Small and medium metal mines drive arched headings too narrow for the large drill rigs. Crews there still drill by hand-held machine, slowly and standing under fresh rock. They need a wheeled, single-boom face drilling jumbo that one operator drives to the face, sets firmly on the ground, and uses to drill the whole round of parallel holes from under a protective roof. There is no power in the drives between headings, so it must travel without a supply. At the face it takes mine electricity and water. Rock, mud and water fall on it all shift, and repairs are done underground with hand tools.

The maker is a steel fabricator with its own machine shop. Its press brake folds lengths up to 1.25 m, and its hone takes bores up to 1 m long.

| Need | Target or limit |
|---|---|
| Yearly volume | 60 |
| Face | 5.4 m wide, 4.2 m high, round arch springing at 1.5 m |
| Holes | 45 mm, 2.5 m deep, bit thrust 15 kN |
| Drill steel in the mine's store | R38 rod, 3,090 mm long |
| Travelling width, height, length | at most 1.65, 2.3, 13.5 m |
| Mass ready for work | at most 10.5 t |
| Turning radius, outer tyre | at most 6.5 m |
| Ramps | 1 in 7 |
| Speed on the level | at least 7 km/h |
| Supply | 380 V, 125 A socket; 63 kW connected |
| Distance from socket to rig | up to 65 m |
| Standing headroom while drilling | at least 1.9 m |
| Price ex works | at most USD 250,000 |

**Design reasoning**

**A long arm on a narrow carrier**

The rig has two lives. Travelling, it must be narrow, low and short. Drilling, it must reach 2.7 m to each side and 4.2 m up, with every hole parallel. I therefore let it stand on its wheels only to travel, and on four jacks to drill.

Steering comes first, because it decides the frame. A rigid frame with a steered front axle meets 6.5 m if the inner wheel turns about 35°. An 850 mm tyre at 610 mm from the centreline then sweeps in to about 275 mm, but I want a frame 760 mm wide there to carry the boom. So I hinge the frame in the middle, ±35°, with axles 1,450 mm behind and 1,600 mm ahead of the hinge. The rear axle then runs at (1,600 + 1,450 cos 35°)/sin 35° = 4.86 m, and the outer tyre at about 5.6 m. Two 80/50 cylinders steer with (116 + 70) kN × 0.277 m = 52 kN m when straight. What tyres ask on broken rock I can't calculate well; that is for a test.

A 55 kW diesel drives a closed hydraulic circuit. The 80 cm³ motor at 42 MPa gives 535 N m; through 2:1 and 14.8:1 at 85% that is 13.5 kN m, or 32 kN at the tyres. I count on 27 kN. The ramp asks 89 kN × (0.14 + 0.03) = 15 kN. The axles, with their spring-applied wet brakes, are bought, as are the gearbox and shafts. The rear axle rocks 6° each way, so that all four wheels stay on the ground.

**Reaching the arch**

A fixed boom 2,450 mm long reaches only 2.45 m to each side, even with the feed rolled out sideways. A fixed one of 3,650 mm reaches far enough, but hangs the feed 1.2 m further out on every trip and leaves 0.1 m of the length limit. I telescope it by 1,200 mm: a 160 mm square tube in a 220 mm one, on shimmed bronze pads.

With ±35° of swing, 50° of lift and the drill axis 912 mm from the roll axis, the reach is 3,880 sin 35° + 912 = 3.14 m to each side, and 920 + 3,650 sin 50° + 912 = 4.63 m up.

Separate lift and swing cylinders would need a lift bore over 113 mm and a second kind of cylinder. Two equal 100/60 cylinders in a tripod do both: equal strokes lift, opposite strokes swing. With the boom level and run out, and the drill forward, about 2.3 t at 4.0 m asks 90 kN m, and they give 2 × 181 kN × 0.385 m = 139 kN m. Raised and swung, I estimate 160 kN of dead weight in one cylinder, against 181 kN; this margin is the thinnest on the boom, and must be tested. That load puts 160,000/(60 × 60) = 44 MPa on the bush in the rod's eye. At full swing with the boom level and run out, its weight leaves the pair about 11 kN m to swing it further, and 31 to bring it back. The strokes alone would swing too far, so a roof-shaped block stops the root link at 35°.

A second tripod works the wrist. At its weakest, 50° down, it holds 2 × 116 kN × 0.154 m = 36 kN m against about 26 with the drill forward. The telescope pushes 116 kN; its load at 50° is 13 kN plus friction. Roll-over is a bought helical actuator of 10.2 kN m. With the feed on its side, (590 kg × 0.8 m + 260 kg × 0.45 m) × g is 5.8 kN m. One 80/50 cylinder tips the feed with 24 kN m, and its weight asks less than 10.

**A 2.77 m stroke in a 4.22 m beam**

A cylinder acting directly on the drill would be over 5.5 m long when run out, longer than the beam. I use a 1,385 mm stroke and double it with 10 mm ropes. At 12 MPa the 63 mm bore gives 37.4 kN, so the drill gets 18.7 kN. A second cylinder presses the whole beam to the rock with 38 kN, twice the thrust, so the nose stays put.

The beam is extruded aluminium. The same section in steel would weigh 2.9 times as much, at the far end of the boom. Sixty rigs use about 250 m of it a year, which I expect to carry a die. Stainless strips cover its rails, and acetal vee pads with shims take up wear.

The rock drill, 18 kW and 140 kg with its shank, is bought. Its hoses run round a drum that travels half as far as the drill. Ropes tow the drum both ways, so the hoses carry no pull.

**Plate, pins and one family of cylinders**

The price aim settles how the structure is made. At 60 a year I cut frames, lugs and links from plate and weld or bore them, where castings would need patterns. S355 takes the loads, S235 the covers and tanks. Pivots are hardened 42CrMo4 pins in bronze bushes or bought spherical bearings, mostly 40 and 60 mm, with 80 mm at the boom's swing. Lugs are bored singly and set in a jig, so the cylinder swivels get 1.2 mm of end float.

Thirteen cylinders share two bores, 80 and 100, and with them pistons, caps and seals. A 100 mm barrel with a 9.5 mm wall at its register sees about 134 MPa at 23 MPa of oil. The telescope and extension barrels exceed the hone, so they are sawn from tube that is sold honed. The front hood is 1,483 mm long, too much for the brake, so it is two folded halves.

**Roof, feet and cable**

A fixed roof with 1.9 m of headroom above a floor at 520 mm would stand over 2.4 m. So the roof rises 650 mm on two posts, and pins carry it at any of six heights. Its cylinders push 27 kN together, against a canopy of about 3 kN.

Each jack gives 181 kN; the whole rig weighs 89. The front pair runs out 500 mm on beams, to 2.04 m between feet.

The main motor takes 55 kW, the compressor and water pump 4 kW each: 63 kW and about 119 A. The reel holds three layers of 13 turns, about 80 m. Hoses cross the hinge in one bundle, go down a steel duct behind the driver, pass under the floor, and hang in loops below the boom.

**Putting it together**

Frames, boom and holder are welded and painted first, and cylinders built apart. Axles and shafts go in, the lower hinge is shimmed, and the frames are pinned. Then come jacks, power units, hood, wheels, reel, cab and roof, then boom, wrist, holder and feed, and last the hoses. Pivot pins are greased from their heads. With its foot off, a jack lifts out of its mount.

**What the brief gets**

- Volume: 60 a year suits cut plate and a few extrusion dies.
- Face: met by geometry, 6.27 m wide and 4.63 m high against 5.4 and 4.2, arch included; clearance in every pose is to be tested.
- Holes: 45 mm by the bit; depth met, 2.77 m of travel against 2.5, with the mine's 3,090 mm rod. Thrust is 18.7 kN before friction in ropes and pads; 15 kN at the bit is to be tested. Parallel: missed, until the angle sensors described below are worked out.
- Firm stand: missed, until the lock described below is worked out. The margin against tipping on the jacks, boom run out and swung aside, must be calculated too.
- Travelling size: met, 1.48 m over latches and bolt heads, 2.09 m, and 12.2 m with the boom level, and boom and feed drawn in, against 1.65, 2.3 and 13.5.
- Mass: estimated at 9.1 t; to be weighed.
- Turning: met at the tyre, 5.6 m against 6.5. The feed's nose sweeps about 8.4 m, so corners need care.
- Ramp: met on pull; the brakes' hold is to be tested. The rear feet hang 125 mm above the ground and allow a ramp break of 11.7°, against 8.1°. With boom and feed level the hose loops hang only about 0.14 m up, so the boom must be lifted about 10° at the foot of a ramp.
- Speed: not shown yet. 7.7 km/h, against 7, needs about 114 l/min at the travel motor; the pump's flow at the diesel's speed has to be checked.
- Supply: met on 380 V and 63 kW; the 119 A come close to the socket's 125, and must be confirmed from the motors' rating plates. Distance: met, about 80 m against 65, with a few turns left on the reel. The cable must be paid out to its last layer before drilling, or it overheats. With one layer left it bears 130 A, with two about 99, against a load of 119. So a geared switch in the slip rings counts the reel's turns, and keeps the pump motor off until only 13 are left. It is set when the cable is fitted. It can't tell whether those turns lie side by side; the crew must see to that. How hot the last layer gets at full load is to be tested.
- Headroom: met, 2.14 m under the roof beam against 1.9. Protection against falling rock needs a drop test.
- Rock, mud and water: hood, hose duct, rod wipers and a gasketed cabinet door keep them off; how well is to be tested. Hand repair: pins and units unscrew, but a screw puller for the pressed bushes has to be worked out.
- Price: not costed. Cut plate, shared cylinder parts and bought axles serve it. The sum must be set against USD 250,000 before release.

Some weak spots stay open. On its tyres the rig tips if the boom is run out and swung aside. A valve must keep the telescope from running out until the beams are out and all four jacks press on the ground, and keep jacks and beams from drawing in until the boom is home; how far the drawn-in boom may swing on the tyres has to be worked out, and so has the way in which the valve is told where beams, jacks and boom stand. The model that comes next still lacks this lock and the angle sensors named below, and I won't release it without both. The two tripods aren't coupled, so the operator keeps holes parallel by eye. Angle sensors on every turning joint from carrier to feed must show at the controls how far the feed strays from the first hole's direction; how they are driven and shielded from rock, and what reckons the direction from them, has to be worked out, and how parallel that keeps the round is to be tested. The wrist has no swing stop: its cylinders meet the head 22° past its range, so it needs a block like the boom's. With the boom lowered and the feed level, a retracted feed touches the guard bars from about 6° of tilt; the bars must be reshaped. Stalled wrist cylinders put 113 MPa on their 40 mm bushes, which calls for a lower relief pressure on their push side or longer bushes. The ropes bend over 120 mm sheaves, all that the beam has room for, and will be wearing parts; a life test must set when they are changed.

design.py (build123d, millimetres) builds the pieces and their assembly, and ends with product, the parts list, where each made piece names the folder of its shop programs. Its other words: bodies: what moves as one, the first standing still; joins: how the copies of a body hold; joints: a tree, each at 0 in the pose drawn; stops: copies that meet at the end of a range; loops: pins that close a linkage; couples: gears, screws, belts and cables; rolls: how it runs on the floor; cables: drawn only; order: each copy with the way it comes from, and how far; show: about six seconds of the product at work; along: threaded on before the wire is fixed; in_place: wound, tied or threaded where it sits; yearly: how many are made in a year; spec: the ratings, loads, sizes and flows of such a product; drives: what moves each axis; tools: tool points with their payload; unit: two parts of one bought reducer or screw. Part 1 of 13:

FILE: design.py
"""Zhigao UJ18: an articulated single-boom face drilling jumbo. x to its right, y forward, z up; the rear axle stands over the origin."""

from functools import cache
from math import acos, atan2, cos, degrees, hypot, pi, radians, sin, sqrt, tan
from typing import NamedTuple

from build123d import *


def both(value):
    return (value, -value)


def grid(xs, ys):
    return [(x, y) for x in xs for y in ys]


def ring(diameter, count, first=0):
    return [(diameter / 2 * cos(radians(first + 360 * k / count)), diameter / 2 * sin(radians(first + 360 * k / count))) for k in range(count)]


def at_x(x):
    """Sketch (y, z) at that x, thickness toward +x."""
    return Plane.YZ.offset(x).location


def at_y(y):
    """Sketch (x, z) at that y, thickness toward -y."""
    return Plane.XZ.offset(-y).location


def at_z(z):
    return Pos(0, 0, z)


# ---------------------------------------------------------------- Sizes

# Fasteners and sheet. Bolts are class 10.9 and cap screws 12.9, all set with thread locker
SIDES = (1, -1)
BEND_RADIUS = 1.5  # inside, in thicknesses
WELD_PLAY = 0.2  # of a boss or tube in the plate that it is welded into
EDGE_BREAK = 0.4  # ground before painting on the large plates that the crew holds on to
CLEAR = {3: 3.4, 5: 5.5, 6: 6.6, 8: 9, 10: 11, 12: 13.5, 16: 17.5, 20: 22}
PITCH = {3: 0.5, 5: 0.8, 6: 1, 8: 1.25, 10: 1.5, 12: 1.75, 16: 2, 20: 2.5}
SPANNER = {6: 10, 8: 13, 10: 16, 12: 18, 16: 24, 20: 30}
HEX_HEAD = {6: 4, 8: 5.3, 10: 6.4, 12: 7.5, 16: 10, 20: 12.5}
NUT_HEIGHT = {10: 8.4, 12: 10.8, 16: 14.8, 20: 18}
CAP_HEAD = {3: 5.5, 5: 8.5, 6: 10, 8: 13, 10: 16, 12: 18, 16: 24, 20: 30}
HEX_KEY = {3: 2.5, 5: 4, 6: 5, 8: 6, 10: 8, 12: 10, 16: 14, 20: 17}
SINK = 19  # countersink that leaves an M8 head under the face
S235, S355 = "mild steel S235", "structural steel S355"
ORANGE, DARK_GREY, LIGHT_GREY, BLACK = "#e8691f paint", "#50545a paint", "#b9bcc3 paint", "#17181a paint"

# Pivots: H7 bores, pins 0.05 under size, bushes 0.09 over and bored 0.08 large, since pressing closes them by that much
PIN, MAIN_PIN, PIN_PLAY, PRESS, BUSH_CLOSES = 40, 60, 0.05, 0.09, 0.08
BUSH, MAIN_BUSH, BUSH_LENGTH, LINK_BUSH = 50, 70, 40, 60
NIPPLE, GREASE_WAY, GREASE_HOLE, AXLE_OUTLET = 10, 8.2, 4.5, 3.5
GREASE_SHORT, NIPPLE_WELL = 8, (25, 22)  # a swing pin lets its grease out between two bushes, that far above the middle
BALL_GROOVE, BALL_WAY = (1, 5), 3  # on the middle plane of a spherical bearing: depth and width of its groove, and its holes
PIN_HEAD, PIN_RIM, PIN_TAP, PIN_SCREW = 8, 15, 26, 25
PIN_FLAT, PIN_STOP, STOP_PLAY = 1.5, (24, 10), 0.3  # a flat on each head lies against a welded stop, so that the bush wears and not the lug
THRUST_D, THRUST_T, END_FLOAT = 120, 3, 0.4  # bronze faces above and below whatever turns on an upright pin
PLUGGED_WAY, PLUG_DEPTH = 6.5, 18
THRUST_ROOM = 2 * THRUST_T + END_FLOAT
HINGE_SHIM, HINGE_PIN_SPARE = 2, 0.8  # the lower hinge is shimmed to its end float; the upper one floats 5 each way
FORK_GAP, LUG_T = 41, 20
FORK = FORK_GAP + 2 * LUG_T
EYE_LUG = (45, 70, 130)  # radius, reach, width of the foot
LONG_LUG = (45, 105, 130)
MAIN_LUG, MAIN_LUG_T = (75, 120, 200), 30
LINK_SIZE, LINK_OFFSET, LINK_NOSE = 140, 115, 65
MAIN_GAP, SWING_GAP, HINGE_GAP = LINK_SIZE + 1, LINK_SIZE + THRUST_ROOM, BUSH_LENGTH + THRUST_ROOM + 2 * HINGE_SHIM
SWING_LUG, SWING_LUG_T = (*MAIN_LUG[:2], 240), 50
MAIN_FORK, SWING_FORK, HINGE_FORK = MAIN_GAP + 2 * MAIN_LUG_T, SWING_GAP + 2 * SWING_LUG_T, HINGE_GAP + 2 * LUG_T
SWIVEL_HEIGHT, SWIVEL_OFFSET, SWIVEL_THROAT, SWIVEL_NOSE = 80, 100, 42, 40
ROOT_LUG, WRIST_LUG, SWIVEL_LUG_T, SWIVEL_FLANGE, KEEPER_HOLE = (55, 70, 150), (55, 105, 130), 40, 100, (10.5, 18)
SWIVEL_FLOAT, SWIVEL_HEAD_ROOM = 1.2, 1.5  # the lugs are welded in a jig, and stray by 1.2 at worst; the pin's head never lands on its lug
SWIVEL_ROOM = 2 * THRUST_T + SWIVEL_FLOAT
SWIVEL_GAP = SWIVEL_HEIGHT + SWIVEL_ROOM
SWIVEL_FORK = SWIVEL_GAP + 2 * SWIVEL_LUG_T
SWIVEL_PIN_LENGTH = SWIVEL_FORK + 2 * SWIVEL_HEAD_ROOM
# At the root a cylinder bears 157 kN of dead weight: 44 MPa in the bush of its eye, 51 at the edges of the swing bushes
ROOT_PIN, ROOT_BUSH, ROOT_BUSH_LENGTH, ROOT_THRUST_D, ROOT_LINK_HEIGHT = 80, 92, 80, 135, 184
ROOT_SWING_LUG, ROOT_LINK_DROP, ROOT_GAP = (85, *SWING_LUG[1:]), (ROOT_LINK_HEIGHT - LINK_SIZE) / 2, ROOT_LINK_HEIGHT + THRUST_ROOM
ROOT_EYE_GAP, ROOT_CHEEK, ROOT_SWIVEL_HEIGHT, ROOT_SWIVEL_OFFSET, ROOT_SWIVEL_THROAT, ROOT_SWIVEL_NOSE = LINK_BUSH + 1, 25, 100, 120, 57, 55
ROOT_FORK, ROOT_EYE_FORK, ROOT_SWIVEL_GAP = ROOT_GAP + 2 * SWING_LUG_T, ROOT_EYE_GAP + 2 * ROOT_CHEEK, ROOT_SWIVEL_HEIGHT + SWIVEL_ROOM
SWING_STOP = (70, 150)  # width and height, behind the root link
ROOT_SWIVEL_PIN_LENGTH = SWIVEL_PIN_LENGTH + ROOT_SWIVEL_GAP - SWIVEL_GAP
BOSS_D, BOSS_LENGTH = 70, 90
BOSS_FORK = FORK_GAP + 2 * BOSS_LENGTH

# Cylinders, measured from the centre of the ball eye
OIL_MPA, FEED_MPA, EXTENSION_PULL_MPA, CANOPY_MPA = 23, 12, 12.5, 7
PORT, SPOT_FACE, SPOT_DEPTH, ROD_LEAD = 14, 26, 2, 2  # ISO 9974-1 ports
PISTON_CORD, PISTON_RING_GROOVE, BEARING_PRESS, STEADY = 3, (37, 41.15), 0.04, 121
ROD_OF = {80: 50, 100: 60}
BARREL_WALL, HEAD_WALL, HEAD_LENGTH, GLAND_FLANGE, GLAND_STEP, GLAND_PITCH = 10, 15, 75, 15, 5, 2
BALL_EYE, BALL_EYE_T, BALL_RING, BALL = (52, 65, 70), 25, 68, 60
ROD_EYE, ROD_EYE_T, BOOM_ROD_EYE = (45, 60, 70), 40, (55, 75, 80)
REGISTER_WALL, REGISTER_LENGTH, REGISTER_PLAY = 9.5, 14, 0.05  # the end of a barrel, ground true to its honed bore: over half its girth at least, on a tube 1 out of centre
BARREL_START, CAP_SPIGOT, CAP_POCKET, CAP_PORT, HEAD_PORT, HEAD_SOCKET = 115, 8, 38, 93, 14, 12
PISTON_LENGTH, PISTON_PILOT = 50, 20
PISTON_HOME = BARREL_START + CAP_SPIGOT
PISTON_GROOVE, ROD_GROOVE, WIPER_GROOVE, RING_GROOVE = (20, 30), (55, 65), (80, 86), (29, 34.4)
GLAND_THREAD, GLAND_SEAT, SEAL_LEAD = (49, 70), (27, 37), 6


class RamSize(NamedTuple):
    bore: int
    stroke: int
    closed: int

    @property
    def rod(self):
        return ROD_OF[self.bore]

    @property
    def head_at(self):
        return PISTON_HOME + PISTON_LENGTH + self.stroke


BOOM_RAM, WRIST_RAM, DUMP_SIZE, STEERING_RAM = RamSize(100, 625, 980), RamSize(100, 450, 830), RamSize(80, 415, 837), RamSize(80, 330, 885)
TELESCOPE_SIZE, EXTENSION_SIZE = RamSize(80, 1200, 1885), RamSize(80, 1250, 1815)

# Carrier
WHEELBASE, HINGE_Y, TYRE_D, TRACK_HALF, HALF_WIDTH = 3050, 1450, 850, 610, 725
AXLE_Z, STEER_RANGE, ROCK_RANGE = TYRE_D / 2, 35, 6
FRAME_X, FRAME_T, FRAME_BOTTOM, SKIRT_T, FENDER_T = 360, 20, 280, 10, 6
FRAME_OUT, SKIRT_X = FRAME_X + FRAME_T, HALF_WIDTH - SKIRT_T
# Rear frame
TAIL_Y, TAIL_BOTTOM, REAR_FLOOR, ENGINE_FLOOR, JACK_WALL_Y, MOTOR_DECK = -1410, 395, 555, 430, -450, 760
REAR_END, REAR_END_T, FENDER_Z, SIDE_TANK_Y, SIDE_TANK_Z = 1130, 30, 940, (475, 1020), (320, 690)
REAR_ARCH = [(JACK_WALL_Y + FENDER_T, SIDE_TANK_Z[1]), (-230, FENDER_Z), (230, FENDER_Z), (SIDE_TANK_Y[0], SIDE_TANK_Z[1]), (SIDE_TANK_Y[0], SIDE_TANK_Z[0])]
TAIL_SKIRT_BOLTS, WALL_SKIRT_BOLTS = (420, 475, 530), (320, 430, 540)
FILLER, FILLER_X = 50, 660
# Hinge and steering
HINGE_LEVELS, HINGE_RADIUS, HINGE_FOOT = (323, 700), 75, 2 * FRAME_OUT
HINGE_JIG_HOLES = grid(both(110), (-60, -160))
LOCK_LENGTH, LOCK_RADIUS, LOCK_T, LOCK_LUG = 345, 45, 40, (45, 105, 90)  # ISO 10570 frame lock
LOCK_AT = (-250, 1215)
LOCK_HOLE, LOCK_Z = PIN + 1, HINGE_LEVELS[1] - HINGE_GAP / 2
LINCH, LINCH_HOLE, LINCH_LENGTH, CENTRE_HOLE = 8, 8.2, 55, 7
STEER_BALL, STEER_EYE, STEER_Z = (260, 510), (280, 1580), 580
# Axles, shafts and drop box
AXLE_RATIO, DROP_RATIO = 14.8, 2
AXLE_HALF, AXLE_END, HALF_SHAFT, TRUNNION, AXLE_NOSE, PINION_FACE = 70, 560, 50, 90, 250, 300
ROCK_STOP = AXLE_Z + AXLE_HALF / cos(radians(ROCK_RANGE)) + FRAME_OUT * tan(radians(ROCK_RANGE))
BEARER_BOLTS, AXLE_PAD_BOLTS, AXLE_PAD_T, AXLE_SEAT_T = grid(both(115), both(55)), grid((315, 370), both(100)), 30, 25
FLANGE_D, FLANGE_T, FLANGE_BOLTS = 110, 12, ring(86, 4, 45)
CARDAN_HALF, CARDAN_FORK, CARDAN_SLIP = 110, 60, (-15, 5)
DROP_BOX_Y, DROP_FACE, TRAVEL_MOTOR_Z, DROP_BOX_BOLTS = 950, 900, 620, grid(both(100), (400, 560))
DROP_BOX_TAPS = (16, DROP_BOX_BOLTS, at_y(REAR_END), 28)
SPLINE_D, SPLINE_ROOT, SPLINE_TEETH, SPLINE_SPAN, SPLINE_PLAY = 35, 31, 16, (10, 55), 0.1  # DIN 5480 35 x 2 x 16, drawn with straight flanks
TRAVEL_MOTOR_BOLTS = grid(both(90), [TRAVEL_MOTOR_Z])
TRAVEL_MOTOR_TAPS = (16, TRAVEL_MOTOR_BOLTS, at_y(DROP_BOX_Y), -28)
CENTRE_BEARING_BOLTS = grid(both(85), [AXLE_Z])
# Wheels, measured outward from the middle of the tyre
TYRE_WIDTH, TREAD_LUGS, RIM_D, RIM_SEAT, RIM_HALF, HUB_FACE, WHEEL_DISC, HUB_CAP = 230, 22, 494, 420, 88, 28, 12, 168
WHEEL_STUDS, STUD_LENGTH = ring(235, 8), 38
# Front frame
FRONT_START, FRONT_FLOOR, FLOOR_T, FRONT_SKIRT_Z, CONSOLE_Y, FENDER_END, CONSOLE_Z = STEER_EYE[1] + EYE_LUG[1], 520, 10, 300, 2565, 3560, 1090
FLOOR_START, FLOOR_CORNER = (410, FRONT_START + FRAME_T), (HALF_WIDTH, 1880)
BOOM_PLATE_Y, BOOM_PLATE_T, BOOM_PLATE_TOP = 3715, 40, 1060
FRONT_CROSS_Y, BOOM_RIB, BOOM_RIBS = 3420, 180, (530, 780, 1005)
CHORD_Y, CHORD_WIDTH, CHORD_T, HAUNCH = (1920, 2150, 2600, 2900), (25, 100), 30, (2665, 120)
VALVE_BLOCK_BOLTS = [*grid((-72, 0, 72), (72, -46)), *grid(both(72), [12]), *grid(both(120), [-46]), *grid((-120, 72), [-82])]
HATCH_Y, HATCH_SIZE, HATCH_T = 2400, (300, 180), 4
HATCH_SCREWS, HATCH_EYE = grid(both(130), both(70)), (50, [(70, -22)])
# Jacks and their beams
JACK_RAM, JACK_TOP, JACK_FLANGE, JACK_BOLTS, FOOT_D = RamSize(100, 500, 826), 950, 170, grid(both(65), both(65)), 175
REAR_JACK, FRONT_JACK_X, OUTRIGGER_Y, JACK_PIPE = (610, -560), 520, 3745, 102
JACK_RAISE, FRONT_SOLE = 115, 18  # the front feet draw up to 240, for an approach angle of 16.7 degrees
JACK_HOUSING, JACK_BEAM, JACK_POST_X, BEAM_STROKE, CANOPY_STROKE = (150, 150, 8), (130, 130, 12), FRAME_OUT + FRAME_T + 3, 500, 650
HOUSING_TOP, HOUSING_TAIL, COLLAR_RIM, JACK_GUSSET_Y, JACK_GUSSET_T = FRAME_BOTTOM + JACK_HOUSING[1], 560, 30, 70, 8
JACK_BALL, JACK_SEAT_BALL, JACK_NECK, FOOT_TOP, FOOT_SOLE, FOOT_TILT, KEEPER_T, KEEPER_SLOT = 70, 70.2, 44, -22, 64, 9, 10, 56  # from the centre of the ball
FOOT_SCREWS, FOOT_POCKET = [(0, -52), *ring(104, 2)], (18, FOOT_TOP + 35)
LEG_BORE, LEG_ROD, LEG_DEAD_LENGTH, LEG_BOLTS = 50, 30, 130, grid([0], both(18))
LEG_NECK, LEG_FLOAT = (26, FRAME_T + 1.5), 6  # the cap seats on the neck, even where the post's plate is rolled 1.3 over
LEG_TAIL_TAPS, LEG_ROD_TAP = (10, LEG_BOLTS, Location(), 22), (16, [(0, 0)], at_z(LEG_NECK[1]), -30)

SIDE_TANK_LENGTH, SIDE_TANK_MIDDLE = SIDE_TANK_Y[1] - SIDE_TANK_Y[0] - FENDER_T, (sum(SIDE_TANK_Y) + FENDER_T) / 2
SKIRT_BOLTS = [*grid([TAIL_Y - FRAME_T / 2], TAIL_SKIRT_BOLTS), *grid([JACK_WALL_Y - FRAME_T / 2], WALL_SKIRT_BOLTS)]
CARDAN_FACE, JACK_SEAT = HINGE_Y - CARDAN_HALF - CARDAN_FORK - FLANGE_T, JACK_TOP + BALL_EYE[1] - REAR_FLOOR
# Power bay
ENGINE_Y, CRANK_Z, ENGINE_FEET, RADIATOR_FEET = (-1185, -540), 660, grid(both(250), (-1090, -640)), grid(both(250), [-1250])
ENGINE_PUMP_BOLTS = grid(both(90), [CRANK_Z])
ENGINE_TAPS = [(12, ENGINE_FEET, at_z(ENGINE_FLOOR), 25), (16, ENGINE_PUMP_BOLTS, at_y(ENGINE_Y[1]), 34)]
RADIATOR_TAPS = (12, RADIATOR_FEET, at_z(ENGINE_FLOOR), 25)
EXHAUST_D, EXHAUST_BEND = 70, 110
EXHAUST = [(-260, -650, 1200), (-260, -650, 1490), (-260, -740, 1520)]
MOTOR_Z, MOTOR_Y, MOTOR_FEET, MOTOR_FOOT_T = MOTOR_DECK + 250, (110, 1050), grid(both(203), (450, 799)), 30  # IEC 250M
MAIN_PUMP_BOLTS, GEAR_PUMP_BOLTS, MAIN_PUMP_END = grid(both(90), [0]), grid(both(73), [0]), 260
MOTOR_TAPS, MAIN_PUMP_TAPS = (16, MAIN_PUMP_BOLTS, at_y(MOTOR_Y[0]) * Pos(0, MOTOR_Z), -34), (12, GEAR_PUMP_BOLTS, at_z(MAIN_PUMP_END), -25)
DECK_WAYS = grid(both(270), [130])
TANK_X, TANK_Y, TANK_Z, TANK_T, TANK_FOOT_T = (-HALF_WIDTH, -330), (-400, 840), (FENDER_Z + FENDER_T + 20, 1320), 3, 20  # 165 litres
TANK_SIZE = tuple(high - low for low, high in (TANK_X, TANK_Z, TANK_Y))
TANK_MIDDLE = Vector([sum(span) / 2 for span in (TANK_X, TANK_Y, TANK_Z)])
TANK_FEET, TANK_BOLT_X, OIL_SWITCH, OIL_SWITCH_AT = (170, -170, 620), (-690, -420), 28, (150, 60)
TANK_BOLTS = [(x, y) for y in TANK_FEET for x in TANK_BOLT_X]
SUCTION_Z, SUCTION_Y, RETURN_AT = 1020, (-60, -260, -350), (-500, 1050)  # main pump, gear pump, travel pump
TANK_STUB, STUB_LENGTH = (65, 55), 30
BREATHER_AT, DRAIN_AT, DRAIN_BOSS = (-560, 290), (-440, 790), 40  # near the tank's middle, the breather stays in air at 14 degrees either way
BAFFLE_Y, BAFFLE_CORNER = (60, 530), 70
TRAY_X, TRAY_Y, TRAY_Z, TRAY_LEGS = (400, 700), (270, 790), (820, 940), (520, 700)
TRAY_EAR, TRAY_EARS = (60, 20), (35, 360)  # on the lower edge, measured from the front
COMPRESSOR_BOLTS = grid((470, 650), (390, 740))
COMPRESSOR_TAPS = (10, COMPRESSOR_BOLTS, at_z(TRAY_Z[1]), 23)
PUMP_AT, PUMP_FEET, LUBRICATOR_AT, FILTER_AT = (600, -900, 670), grid([500], (-1010, -790)), (640, -700), (620, -1217, 1030)
CLEANER_WALL, CLEANER_AT, CLEANER_BOLTS, BAY_STOP = -500, (-615, 1210), grid([500], (1170, 1250)), (640, 1065)
INLET = (110, CLEANER_AT[0] - 15, 1160)
COOLER_X, COOLER_Y, COOLER_Z, COOLER_D, RETURN_FILTER_AT, FUEL_TAP = -310, (330, 830), MOTOR_DECK + 70, 100, (-310, 1050), (560, 345)
COOLER_BOLTS = grid([COOLER_X], (COOLER_Y[0] - 22, COOLER_Y[1] + 22))
STARTERS, STARTER_SCREWS, EARTH_Z, FRAME_EARTH = grid((48, 74), [1050]), grid([0], both(46)), 1100, (180, -235, MOTOR_DECK)
BATTERY_SIZE, BATTERY_X, BATTERY_Y, STRAP_T, STRAP_WIDTH, STRAP_SEAT = (172, 300, 220), 560, (-1150, -978), 3, 60, 8
BATTERY_STUDS = (10, grid(both(110), [55]), at_z(BATTERY_SIZE[2]), 20)
STRAP_FEET = grid([BATTERY_X], (BATTERY_Y[0] - 116, BATTERY_Y[1] + 116))
# Hood
HOOD_POST, HOOD_POST_X, HOOD_POSTS, HOOD_TOP, HOOD_T, EAVE = (60, 60, 6), 420, (TAIL_Y + 30, -505, 900), 1390, 4, (670, 1337)
HOOD_RAIL_Z = HOOD_TOP - HOOD_T - HOOD_POST[1] / 2
REAR_HOOD, FRONT_HOOD, HOOD_SCREW_END = (-1420, -545), (-535, 948), 60
HOOD_SCREWS = [y for start, end in (REAR_HOOD, FRONT_HOOD) for y in (start + HOOD_SCREW_END, end - HOOD_SCREW_END)]
TAIL_WALL_TOP, TAIL_WALL_SCREWS, GAUGE_AT, GAUGE_SCREWS = 1340, grid(both(HOOD_POST_X), (700, 1250)), (540, 1202), grid(both(50), [0])
TAIL_WINDOW, REEL_HOSE_WAY = (440, 610, 590, 720), (520, 650)
TAIL_WALL_X, TAIL_RETURN = 670, 65
VENT, MAINS_WAY = (-300, 300, 660, 1260), (-530, 850)  # the fan draws its air in past the reel, and blows it out of the open bay
GRILLE_Y, GRILLE_FLAT, GRILLE_T, GRILLE_SLOT, GRILLE_PITCH = -1316, 300, 3, 34, 46
# Switch cabinet
CABINET_X, CABINET_Y, CABINET_Z, CABINET_T = (400, HALF_WIDTH), (-378, 143), (FENDER_Z + FENDER_T, 1320), 2
CABINET_BOLTS = grid((560, 680), both(110))
GASKET, GASKET_SQUEEZED = (7, 3), 2
DOOR_SEAT = 2 * CABINET_T + GASKET_SQUEEZED
DOOR_OPENING = (CABINET_Y[0] + 28, CABINET_Y[1] - 22, CABINET_Z[0] + 22, CABINET_Z[1] - 22)
DOOR_HINGE, DOOR_HINGES, DOOR_OPENS, DOOR_EDGE = (HALF_WIDTH + 7, CABINET_Y[0] + 9), (1010, 1240), 120, 8
LATCHES, LATCH_D, LATCH_NUT = grid([CABINET_Y[1] - 48], (1005, 1250)), 22, 3
PANEL_T, PANEL_SCREWS, GEAR_FOOT = 6, grid((-312, 77), (983, 1274)), 7
BREAKER_AT, CONTACTORS, SUPPLY_AT, BOARD_AT = (-235, 1185), grid((-130, -45, 40), [1185]), (-245, 1035), (-70, 1040)
BREAKER_SCREWS, CONTACTOR_SCREWS, SUPPLY_SCREWS = grid([0], both(72)), grid([0], both(58)), grid(both(68), [0])
BOARD_SIZE, BOARD_T, BOARD_HOLES, STAND_OFF = (140, 80), 1.6, grid(both(65), both(35)), 10
CABLE_GLAND, REAR_WAY, FRONT_WAY, HANDLE_AT = 40, CABINET_Y[0] + 29, CABINET_Y[1] - 29, (640, 1200)
CABINET_WAYS = grid((REAR_WAY, FRONT_WAY), (1030, 1130, 1230))

# Cable reel
REEL_Y, REEL_Z, REEL_RIM, RIM_TUBE, REEL_CORE, REEL_HALF, REEL_DISC_T, REEL_SHAFT = -1770, 960, 820, 30, 560, 250, 6, 50
SPOKE, SPOKES, HUB_DISC, REEL_SHAFT_ENDS = (25, 20), 6, 400, (-435, 405)
SPOKE_X = REEL_HALF + REEL_DISC_T + SPOKE[0] / 2
CABLE_D, CABLE_TURNS, CABLE_LAYERS = 38, 13, 3
CABLE_X, ENTRY_SLOT, ENTRY_TURN, ENTRY_AHEAD, CORE_WAY = (1 - CABLE_TURNS) * CABLE_D / 2, (44, 170), -60, 38, (28, -150)
ENTRY_ARC = [ENTRY_TURN - ENTRY_AHEAD + degrees(half / REEL_CORE) for half in both(-ENTRY_SLOT[1])]
HAND_HOLE, HAND_AT, CLAMP_AT, CLAMP_SCREWS = 100, 135, 236, grid(both(29), [0])
CLAMP_HALF = 24
CLAMP_TAPS = (10, CLAMP_SCREWS, Pos(0, 0, CLAMP_HALF), CLAMP_HALF)  # in the far half of the cleat, which the screws draw onto the cable
CABLE_ENTRY = Rot(0, 0, ENTRY_TURN)  # x runs from the shaft through hand hole and clamp, between two spokes
STAND_X, STAND_Z, STAND_TUBE, STAND_FOOT_T, STAND_BOLTS = 325, 475, (60, 100, 5), 15, grid(both(48), both(55))
PILLOW_HEIGHT, PILLOW_BOLTS, PILLOW_FOOT, SEAT_T = 57.2, grid([0], both(80)), 20, 20  # UCP210
COLUMN, COLUMN_Z = (*STAND_TUBE[:2], 10), (555, REEL_Z - PILLOW_HEIGHT - SEAT_T)
STRUT_RUN, STRUT_RISE = TAIL_Y - FRAME_T - STAND_FOOT_T - REEL_Y - STAND_TUBE[1] / 2, 140
GUIDE_HEAD, GUIDE_HEAD_Y, GUIDE_HEAD_Z, GUIDE_ARM, GUIDE_ARM_Z, GUIDE_ARM_RISE = (60, 110, 5), -2295, (840, 1075), (50, 50, 4), (645, 795), 230
GUIDE_ARM_RUN = REEL_Y - STAND_TUBE[1] / 2 - GUIDE_HEAD_Y - GUIDE_HEAD[1] / 2
ROLLER_D, LONG_ROLLERS, SHORT_ROLLER_X, SHORT_ROLLER = 40, [(-32, 879), (32, 1012)], 262, 150
LONG_ROLLER, SHORT_ROLLER_BACK = 2 * STAND_X - GUIDE_HEAD[0], 15
CHAIN_PITCH, REEL_TEETH, MOTOR_TEETH, CHAIN_CENTRES, CHAIN_SLOPE, CHAIN_Z, TOOTH_WIDTH = 19.05, 21, 13, 332, 52, 18, 11  # 12B, 52 links
CHAIN_TAKE_UP = (-2, 6)  # cover and motor slide this far in their slots
CASE_WING = [(-145, -115, 8), (-145, -245, 8), (-20, -290), (-20, -180)]  # of the back plate, between the guide arms
CASE_RADIUS, CASE_DEPTH, CASE_T, CASE_SCREWS, COLUMN_SCREWS = 85, 52, 12, grid((120, 230), [0]), grid([-20], (-170, -270))
CASE_X, SPROCKET_PIN, SET_SCREW_AT, REEL_MOTOR_BOLTS = STAND_X + STAND_TUBE[0] / 2, 13, 28, grid([0], both(53))
SET_SCREW_TAP = (8, [(0, SET_SCREW_AT)], at_y(-REEL_SHAFT / 2 + 0.5), 15.5)
HOOK_D, HOOK_X = 20, CASE_X + CASE_T + 10
PLUG_POST_Y, PLUG_POST_Z = -1825, (REEL_Z + CASE_RADIUS + 5, 1330)
HOOK = [(HOOK_X, PLUG_POST_Y + HOOK_D / 2, 1233), (HOOK_X, -1570, 1233), (HOOK_X, -1570, 1340)]
PLUG_AT, PLUG_LEAN, PLUG_D = (HOOK_X, -1690, 1345), 22, 80
CABLE_TIE = [(228, -2180, 1238), (262, -2186, 1238), (290, -2140, 1200), (295, -2080, 1130), (295, -1980, 1070)]
# Cab
POST, POST_AT, SOCKET, SOCKET_Z, POST_BOLT_Z = (90, 190, 6), (620, 2455), (120, 220, 8), (320, 1210), 1950
SOCKET_SCREWS, POST_FOOT, POST_GAP = (1110, 1180), SOCKET_Z[0] + 10, (SOCKET[0] - POST[0]) / 2 - SOCKET[2]
SOCKET_PAD, SOCKET_PAD_PLAY, DOG_POINT = (60, 105, 5), 0.15, (8, 3)
SETTING_SHANK = SOCKET[2] + POST_GAP - SOCKET_PAD[2] - SOCKET_PAD_PLAY
SETTING_HEAD = 18  # from the socket to the head of a setting screw, which goes 3 in or 1.8 out before its nut locks it
POST_PAD_PLAY = 0.8  # a side: the pads at a post's foot cannot be set, and the posts' spacing strays by 1.2
POST_PAD, POST_PAD_PEG, POST_PAD_Z = (60, POST_GAP - POST_PAD_PLAY), 18, POST_FOOT + 35
CANOPY_ROD, CANOPY_PIN, CANOPY_PIN_HOLE, CANOPY_PIN_AT, CANOPY_STEPS = 40, 24, 25, (62, 1060), 5
PIN_HOLDER, PIN_HOLDER_AT = (50, 55, 8), (55, 960)
ROOF_Z, ROOF_T, ROOF_BEAM = (2010, 2090), 6, (200, 70, 5)
ROOF_SIDE = [(423, HINGE_Y), FLOOR_CORNER, (HALF_WIDTH, 3450)]
ROOF_RIB = ROOF_SIDE[2][1] - ROOF_T - POST_AT[1] - ROOF_BEAM[0] / 2
ROOF_RIB_X, LAMP_Y, LAMP_X, FENDER_LAMP_X, FENDER_LAMP_Y, LAMP_STUD = 250, 3405, (292, 581), 470, 3410, 18
SEAT_AT, PEDAL_AT, BRAKE_AT, STEERING_AT, LEVERS_AT, CONSOLE_STOP = (-175, 1970), (-90, 2470), (-270, 2470), (-205, 2640), (150, 2650), (-20, 2760)
SEAT_BOLTS, PEDAL_BOLTS, STEERING_BOLTS = ([(x + dx, y + dy) for dx, dy in bolts] for (x, y), bolts in ((SEAT_AT, grid(both(150), both(150))), (PEDAL_AT, grid(both(55), [0])), (STEERING_AT, grid(both(60), [0]))))
BRAKE_BOLTS = [(x + BRAKE_AT[0] - PEDAL_AT[0], y) for x, y in PEDAL_BOLTS]
STEERING_BODY = (88, 130)  # under the console
STEERING_RIM, FOOTWELL_X, FOOTWELL_END, FOOTWELL_TOP = 270, (-348, -6), 2729, 830
STEERING_PORTS = CONSOLE_Z - STEERING_BODY[1]
LEVER_BOLTS, LEVER_COUNT, LEVER_PITCH = grid((LEVERS_AT[0] - 185, LEVERS_AT[0] + 185), [LEVERS_AT[1]]), 9, 38
CONSOLE_HOOP = [(368, y, CONSOLE_Z + up) for y, up in ((2620, 0), (2620, 125), (3020, 125), (3020, 0))]
VALVE_COVER_X, VALVE_COVER_Y, VALVE_COVER_TOP, VALVE_COVER_BEND, VALVE_COVER_T = (200, 430), (1990, CONSOLE_Y - 2), 1100, 300, 3
VALVE_COVER_BOLTS, DRILL_VALVE_BOLTS = grid((180, 450), (2030, 2460)), grid([315], (2180, 2400))
CONTROL_AT, CONTROL_SCREWS, CONTROL_WAY = (315, 2400), grid(both(85), both(40)), 50
SIGHT_HOLE, SIGHT_HOLES, VALVE_COVER_SEAM = 25, [*grid((55, 112, 169), [50]), *grid((55, 169), [70])], 15  # across the cover, and degrees up its bend
CONTROL_TAPS = (6, CONTROL_SCREWS, Location(), 14)
EXTINGUISHER_AT, EXTINGUISHER_D, EXTINGUISHER_Z = (620, 2250), 150, 595
EXTINGUISHER_BOLTS = grid((EXTINGUISHER_AT[0] - 70, EXTINGUISHER_AT[0] + 70), [EXTINGUISHER_AT[1]])
CAB_WALL_WAY, FLOOR_WAY, SIDE_WAY, CONSOLE_WINDOW, BOOM_SLOT = (230, 860), (230, 1810), (2000, 400), (215, 355, 750, 880), (245, 3315, 3436)  # for hoses and cables
BUNDLE_WAY, GROMMET, UNDERFLOOR, RISER_Y, VALVE_WAYS = 150, 170, (200, 395), 2670, grid((235, 285, 335), [2050])
DUCT_X, DUCT_Y, DUCT_TOP, DUCT_CORNER, DUCT_T, DUCT_FLANGE = (135, 325), (FLOOR_START[1] + FENDER_T, 1898), 965, 65, 3, 35  # ISO 3457 hose shield
DUCT_WING = (VALVE_COVER_Y[0] - 12, 745)
DUCT_WALL_SCREWS, DUCT_FLOOR_SCREWS = (grid((DUCT_X[0] + 30, DUCT_X[1] - 30), [edge + 20]) for edge in (DUCT_TOP, DUCT_Y[1]))

# Boom, measured from the lift pin
BOOM_Z = 920
SWING, LIFT, TELESCOPE, TILT = 10, 25, 780, -21.5
SWING_RANGE, LIFT_RANGE, TILT_RANGE, DUMP_RANGE = 35, (-20, 50), (-50, 20), (-90, 3)
OUTER_TUBE, INNER_TUBE = (220, 220, 20), (160, 160, 16)
END_PLATE, END_T, YOKE_T = 230, 20, 30
TUBE_START, MOUTH, BOOM_LENGTH = MAIN_LUG[1] + END_T, 1970, 2450
TELESCOPE_PIN, INNER_START = 200, 240
BOOM_HAND_HOLE, BOOM_HAND_Y, BOOM_COVER_SCREWS, BOOM_COVER_WAYS = 90, 207, grid(both(52), both(50)), grid(both(25), [0])
TELESCOPE_VALVE, TELESCOPE_VALVE_SCREWS = (90, 60, 40), grid([0], both(18))
TELESCOPE_VALVE_TAPS = (8, TELESCOPE_VALVE_SCREWS, Location(), 18)
ROOT_POST = (200, 530)  # x and z of the swivels on the boom plate
BOOM_EYE = (OUTER_TUBE[0] / 2 - FORK_GAP / 2, 1190, -320)
BOOM_YOKE_Y = BOOM_EYE[1] + LONG_LUG[1]
PAD_SIZE, PAD_T, PAD_HOLES, WASHER_T, PAD_SINK = (100, 120), 9, grid(both(30), both(25)), 4, 23  # the pads may wear 2.5 before a screw touches
PAD_SHIM = 0.8  # shims are chosen to leave 0.2 a side, and added as the pads wear
MOUTH_PADS, TAIL_PADS = MOUTH - 70, INNER_START + 70
SERVICE_Y = 1440  # screws shut the holes by which a key reaches the tail pads
PAD_NIPPLES = grid([0], (MOUTH_PADS, SERVICE_Y))
BULKHEAD_Y, BULKHEAD_T, HOSE_FITTING = 620, 10, 32
BULKHEAD_ROWS, BULKHEAD_SIDES = grid(range(-180, 181, 45), (215, 170)), grid(both(180), (125, 80, 35))
# Boom head, measured from the wrist's tilt pin
HEAD_PIN = TELESCOPE_PIN + TELESCOPE_SIZE.closed - BOOM_LENGTH
HEAD_EYE, DECK_Z, HEAD_T, NECK, RIB_X, RIB_TOP = (150, -990, 235), 120, 15, 70, 30, 270
HEAD_LUG = (45, 85, 110)
DECK_TOP = HEAD_EYE[2] - HEAD_LUG[1]
HEAD_BACK, HEAD_SIDE_BACK, DECK_FRONT = -1075, -470, -TUBE_START
HEAD_NOTCH = [(100, DECK_Z), (140, 72)]  # the wall straddles the outer tube as the boom closes
GUARD_D, GUARD_BEND, GUARD_Z, GUARD_X, GUARD_FRONT = 20, 40, 345, 215, -560
GUARD_FOOT = (RIB_X + LUG_T / 2, GUARD_FRONT + 90)
GUARD_HALF = [(*GUARD_FOOT, RIB_TOP), (*GUARD_FOOT, GUARD_Z), (GUARD_X, GUARD_FRONT, GUARD_Z), (GUARD_X, HEAD_BACK, GUARD_Z)]
GUARD_RAIL = [*GUARD_HALF, *[(-x, y, z) for x, y, z in GUARD_HALF[::-1]]]
GUARD_BAR = [(0, HEAD_BACK + GUARD_D / 2, GUARD_Z), (0, GUARD_FRONT + 20, GUARD_Z), (0, GUARD_FRONT + 20, RIB_TOP)]
HANGER_RING, HANGER_D, HANGER_DROP, HANGER_Y, HANGER_LEAN, HANGER_STRAP = 140, 14, 170, -200, 35, 50  # it leans back, above the feed when that is rolled under
# Wrist, roll arm and holder, measured from the tilt pin along the feed
WRIST_FACE, WRIST_T, WRIST_BELOW, WRIST_POST = LINK_OFFSET + MAIN_LUG[1], 50, 135, (175, 250)
WRIST_BOLTS = [*grid(both(88), both(45)), *grid(both(99), [0])]
ACTUATOR_START, ACTUATOR_FLANGE, ACTUATOR_D, ACTUATOR_END, ACTUATOR_TOP = WRIST_FACE + WRIST_T, 35, 203, 790, 120
ACTUATOR_SHAFT_TAPS = (20, WRIST_BOLTS, at_y(ACTUATOR_START), -33)
ARM_BOLTS = grid(both(104), (400, 560, 720))
ACTUATOR_FOOT_TAPS = (16, ARM_BOLTS, at_z(ACTUATOR_TOP), -28)
ARM_X, ARM_T, ARM_BASE_X, ARM_START = 60, 20, 130, 330
ARM_HANGER = (725, -25)  # on the side of the left gusset: it rolls with the feed, and stays opposite it
ARM_FLOOR, ARM_TOP, ARM_KNEE, ARM_BOX, ARM_BOX_END = ACTUATOR_TOP + ARM_T, 290, 1280, (187, 255), 1640
DUMP_PIN, DUMP_BALL, DUMP_EYE, SLEEVE_D = (1720, 320), (1560, 85), (2785, 280), 100
HOLDER_X, HOLDER_BACK, HOLDER_FRONT, HOLDER_DECKS = MAIN_FORK / 2 - LUG_T, 1290, 2850, (1440, 2640)

# Feed, measured from the middle of the beam's rear end
BEAM_START, BEAM_Z, BEAM_LENGTH, BEAM_TOP, BEAM_SIDE = 60, 680, 4220, 86, 70
RAIL_X, RAIL_Z, RAIL_FACE, STRIP_T, STRIP_LIP, STRIP_LENGTHS = 90, 80, 17, 1, 4, 2
TRACK_X, TRACK_Z = 62, 24
BEAM_TAPS = grid(both(RAIL_X - RAIL_FACE), both(RAIL_Z))
SLIDE_X, SLIDE_UNDER, SLIDE_TOP, SLIDE_LEG, SLIDE_LENGTH, CARRIAGE_LENGTH = 135, 112, 132, 100, 300, 700
VEE_BACK, VEE_FRONT, VEE_HALF, VEE_LENGTH, VEE_APEX = 118, 78, 18, 280, RAIL_X + 1.7
VEE_PLAY = 0.3  # a side: pad and channel are both extruded, and stray by 0.5 together
VEE_SHIM = 2  # packs of 0 to 4 fit the slides to a beam 176 to 184 wide, and take up wear
SLIDE_BOLTS = grid(both(118), both(100))
VEE_SCREWS = both(70)
CARRIAGE_VEES, CARRIAGE_BOLTS = both(205), grid(both(118), (-310, -100, 100, 310))
ANCHOR_SIZE, ANCHOR_BOLTS, ANCHOR_Y = (70, 40, 23), grid(both(22), [0]), 325
HOLDER_TOP = BEAM_Z - SLIDE_TOP - LUG_T
EXTENSION_BALL, EXTENSION_AHEAD = 480, 100
EXTENSION_EYE = (EXTENSION_BALL + EXTENSION_SIZE.closed + EXTENSION_AHEAD, BEAM_Z - BEAM_TOP - LUG_T - LONG_LUG[1])
BRACKET_BOLTS, NUT_BAR_T, BEAM_WALL = grid(both(32), both(95)), 15, 8
DRILL_TRAVEL, ROD_LENGTH, ROD_Z = 2770, 3090, 232
DRUM_SLIDE_Y, CARRIAGE_Y, GUIDE_SLIDE_Y = 160, 705, 2675
ROPE, ROPE_Z, END_SHEAVE_Z, SHEAVE_RIM = 10, 60, 20, 11
GROOVE_RADIUS, GROOVE_ANGLE, SHEAVE_WIDTH, SHEAVE_REACH = 5.4, 45, 28, 125  # ISO 16625 groove
FERRULE, FERRULE_WAY, ROPE_SLOT = (20, 30), 26, 12  # ropes come made up: the ferrule passes the end plate, and each anchor is slotted
CHEEK_Z, CHEEK_TOP = (-85, 30), 85  # low at the end plate, so that a ring spanner swings on the tensioner's bolt
ANCHOR_SLOT = SLIDE_UNDER - 2 * END_SHEAVE_Z - ROPE_Z + ROPE_SLOT / 2
TENSIONER, TENSIONER_BOLT, TENSIONER_GRIP = (24, 32, 150), 130, 25
TENSIONER_TAP = (12, [(0, 0)], at_z(TENSIONER_GRIP - TENSIONER_BOLT), -110)
ROPE_START = TENSIONER_BOLT - TENSIONER_GRIP + TENSIONER[2]
END_SHEAVE, BLOCK_SHEAVE = 2 * (ROPE_Z + END_SHEAVE_Z), 2 * ROPE_Z
BLOCK_Y, BLOCK_PITCH, BLOCK_NOSE, BLOCK_HALF = 2390, 150, 255, 45
SHOE_SIZE, SHOE_T, SHOE_HOLES = (80, 2 * TRACK_Z - 1), 20, grid(both(22), [0])
FEED_RAM_BORE, FEED_RAM_BARREL = 63, 1520
FEED_RAM_BOLTS = grid([0], both(20))
FEED_RAM_TAIL_TAPS, FEED_RAM_ROD_TAP = (10, FEED_RAM_BOLTS, Location(), 28), (16, [(0, 0)], Location(), -30)
NOSE_REACH, COVER_T, COVER_DEPTH, END_HALF = 220, 6, 225, 100
COVER_SCREWS, COVER_SIGHT = grid([-LUG_T / 2], both(40)), (30, grid([-195], both(40)))
NOSE_Y = BEAM_LENGTH + LUG_T + NOSE_REACH
GUIDE_BORE, GUIDE_SEAT, GUIDE_FLANGE, GUIDE_BOLTS = 48, 70, 130, ring(100, 2)
BUFFER_D, BUFFER_LENGTH, BUFFER_Z = 125, 55, 60
BUFFER_TAP = (16, [(0, 0)], Location(), 25)
DRUM_D, DRUM_CORE, DRUM_FLANGE, DRUM_WALL, DRUM_GROOVE, DRUM_Y = 390, 320, 4, 3, 95, -30
DRUM_HUB, DRUM_SPIGOT, DRUM_LIFT = 70, 30, 14
DRUM_HEIGHT = 3 * DRUM_FLANGE + 2 * DRUM_GROOVE
DECK = SLIDE_TOP + LUG_T  # top of the plates on the slides
SADDLE_Y, SADDLE_T, DRILL_BACK, DRILL_NECK = 1115, 30, 315, 120
DRILL_TIES = grid(both(95), [ROD_Z])
DRILL_TIE_TAPS = (20, DRILL_TIES, at_y(SADDLE_Y), 36)
DRILL_FOOT_BOLTS = grid(both(60), [DRILL_BACK + 20])
SHANK_END, COUPLING_LENGTH, ROPE_THREAD, BIT_THREAD, ROPE_PITCH, BIT_LENGTH = 1410, 150, 38, 32, 12.7, 100
*HOSE_ROWS, TOW_Z = (DECK + DRUM_LIFT + z for z in (20, 50, 76, 116, 137, 158, 188))
FEED_PORTS, STOP_X, STOP_REACH = (2760, 2810), 30, ANCHOR_Y + (ANCHOR_SIZE[1] + SHOE_SIZE[0]) / 2
CARRIAGE_STOPS = (CARRIAGE_Y - STOP_REACH, CARRIAGE_Y + DRILL_TRAVEL + STOP_REACH)
HOSE_X, CLAMP_Y, BEAM_BULKHEAD_Y, HOSE_PLATE_X = 175, 810, 1900, (138, 272)
LARGE_UNION, SMALL_UNION, UNION_COLLAR, UNION_END, HOSE_END = (36, 30, 19), (28, 22, 12), 9, 16, 55  # ISO 8434-1, 22L and 15L: body, thread, bore
UNIONS = [(LARGE_UNION, 240, 190), (LARGE_UNION, 240, 240), (SMALL_UNION, 195, 264), (SMALL_UNION, 240, 288), (SMALL_UNION, 195, 311), (SMALL_UNION, 240, 333)]
DRILL_PORTS = [(1075, 220), (1075, 265), (975, 235), (1025, 240), (975, 280), (1025, 285)]
TOW_KEEPER_X, TOW_PLATE_TOP = 151, TOW_Z + 26

BULKHEAD_BOLTS, BULKHEAD_STAY, BULKHEAD_NECK = grid((*both(85), *both(120)), both(34)), (50, 80, 5), 186
TIE_BAR, TIE_X, TIE_Z, TIE_LAP = (30, 30, 3), SLIDE_X + 15, 115, (50, 130)
TIE_BOLTS = both(25)
GUIDE_Y = 2900
IDLER_X, IDLER_Z = -89, SLIDE_TOP + 12 + 0.5 + BUSH_LENGTH / 2
IDLER_STUD, IDLER_END = ((IDLER_X + side * BLOCK_SHEAVE / 2, IDLER_Z) for side in (-1, 1))
TOW_X = (DRUM_CORE + ROPE) / 2
SUNK_DEPTH, PAD_WEAR = ((sink - 2.24 * 8) / 2 for sink in (SINK, PAD_SINK))

# Hoses and cables
BIG_HOSE, HOSE, THIN_HOSE, PIPE, MAINS, LEAD, WIRE, CORE, BUNDLE_PITCH, CORNER_PIPE = 28, 20, 12, 10, 28, 12, 8, 11, 24, 63
RETURN_HOSE, RETURN_RING = 36, 108  # DN25, at the rim of the bundle
DRILL_HOSES = ((1, BIG_HOSE), (4, BIG_HOSE), (0, HOSE), (2, HOSE))  # place in the bundle and size: percussion in DN19, rotation in DN12
BUNDLE = [(0, 0), *ring(2 * BUNDLE_PITCH, 6), *ring(2 * sqrt(3) * BUNDLE_PITCH, 6, 30), *ring(4 * BUNDLE_PITCH, 6), *ring(RETURN_RING, 1, 60)]
RETURN_PLACE = len(BUNDLE) - 1

# ---------------------------------------------------------------- Sketches and features that the pieces share

X, Y, Z = Vector(1, 0, 0), Vector(0, 1, 0), Vector(0, 0, 1)
CUT = Mode.SUBTRACT
FORWARD, UPRIGHT = Rot(-90, 0, 0), Rot(90, 0, 0)  # both lay a piece's z along the rig: forward with its y down, rearward with its y up
ROUND, OVER = (Rot(), Rot(0, 0, 180)), (Rot(), Rot(0, 180, 0))  # a right-hand piece, and the same one turned round or over for the left


def outline(corners):
    """A closed sketch through corners (x, y), or (x, y, radius) where one is rounded."""
    with BuildSketch() as sketch:
        Polygon(*[corner[:2] for corner in corners], align=None)
        for x, y, radius in (corner for corner in corners if len(corner) == 3):
            fillet(sketch.vertices().sort_by_distance((x, y, 0))[0], radius)
    return sketch.sketch


def rectangle(x0, x1, y0, y1, radius=0):
    return outline([(x, y, radius) if radius else (x, y) for x, y in ((x0, y0), (x1, y0), (x1, y1), (x0, y1))])


def mirrored(half):
    """The corners of a right half, followed by those of the left half."""
    return [*half, *[(-x, *rest) for x, *rest in half[::-1] if x]]


def wrap(circles):
    """A closed sketch drawn anticlockwise round circles (x, y, radius), as a belt would lie; radius 0 is a corner."""
    runs = []
    for (x0, y0, r0), (x1, y1, r1) in zip(circles, circles[1:] + circles[:1]):
        out = atan2(y1 - y0, x1 - x0) - acos((r0 - r1) / hypot(x1 - x0, y1 - y0))
        runs.append((Vector(x0 + r0 * cos(out), y0 + r0 * sin(out)), Vector(x1 + r1 * cos(out), y1 + r1 * sin(out))))
    with BuildSketch() as sketch:
        with BuildLine():
            for (start, end), (onward, _) in zip(runs, runs[1:] + runs[:1]):
                Line(start, end)
                if (onward - end).length > 1e-6:
                    TangentArc(end, onward, tangent=end - start)
        make_face()
    return sketch.sketch


def folded(path, thickness):
    """The section of sheet that is folded along path; the metal lies to the left of it. A third number is the inner radius of a rolled bend."""
    points, near, far = [Vector(p[:2]) for p in path], [], []
    ways = [(b - a).normalized() for a, b in zip(points, points[1:])]
    for corner, point, before, after in zip(path, points, ways[:1] + ways, ways + ways[-1:]):
        inner = corner[2] if len(corner) == 3 else BEND_RADIUS * thickness
        across = point + Z.cross(before + after) * (thickness / (1 + before.dot(after)))
        turn = before.cross(after).Z
        radii = [] if abs(turn) < 1e-9 else [inner + thickness, inner] if turn > 0 else [inner, inner + thickness]
        near.append((point.X, point.Y, *radii[:1]))
        far.append((across.X, across.Y, *radii[1:]))
    return outline(near + far[::-1])


def box_section(width, height, wall):
    with BuildSketch() as sketch:
        RectangleRounded(width, height, 2 * wall)
        RectangleRounded(width - 2 * wall, height - 2 * wall, wall, mode=CUT)
    return sketch.sketch


def side_x(side, inner, thickness):
    """A plate in (y, z) on the right (side 1) or left (-1), its inner face that far from the middle."""
    return at_x(inner if side > 0 else -inner - thickness)


def facing(point, way):
    """A place whose z points that way."""
    return Plane(point, z_dir=way).location


def pattern(place, points, flip=False):
    """Places at points of a sketch, for screws whose heads lie on its +z side, or with flip on the other."""
    return [place * Pos(point) * Rot(180 * flip, 0, 0) for point in points]


def pad(sketch, thickness, place=Location(), mode=Mode.ADD):
    """Extrudes a sketch from its place."""
    extrude(place * sketch, thickness, dir=Plane(place).z_dir, mode=mode)


def turned(profile, place=Location(), mode=Mode.ADD):
    """Revolves a profile of (diameter, z) about the z of its place."""
    revolve(place * Plane.XZ.location * outline([(d / 2, *rest) for d, *rest in profile]), Axis(place), mode=mode)


def block(x0, x1, y0, y1, z0, z1, radius=0, mode=Mode.ADD):
    pad(rectangle(x0, x1, y0, y1, radius), z1 - z0, at_z(z0), mode)
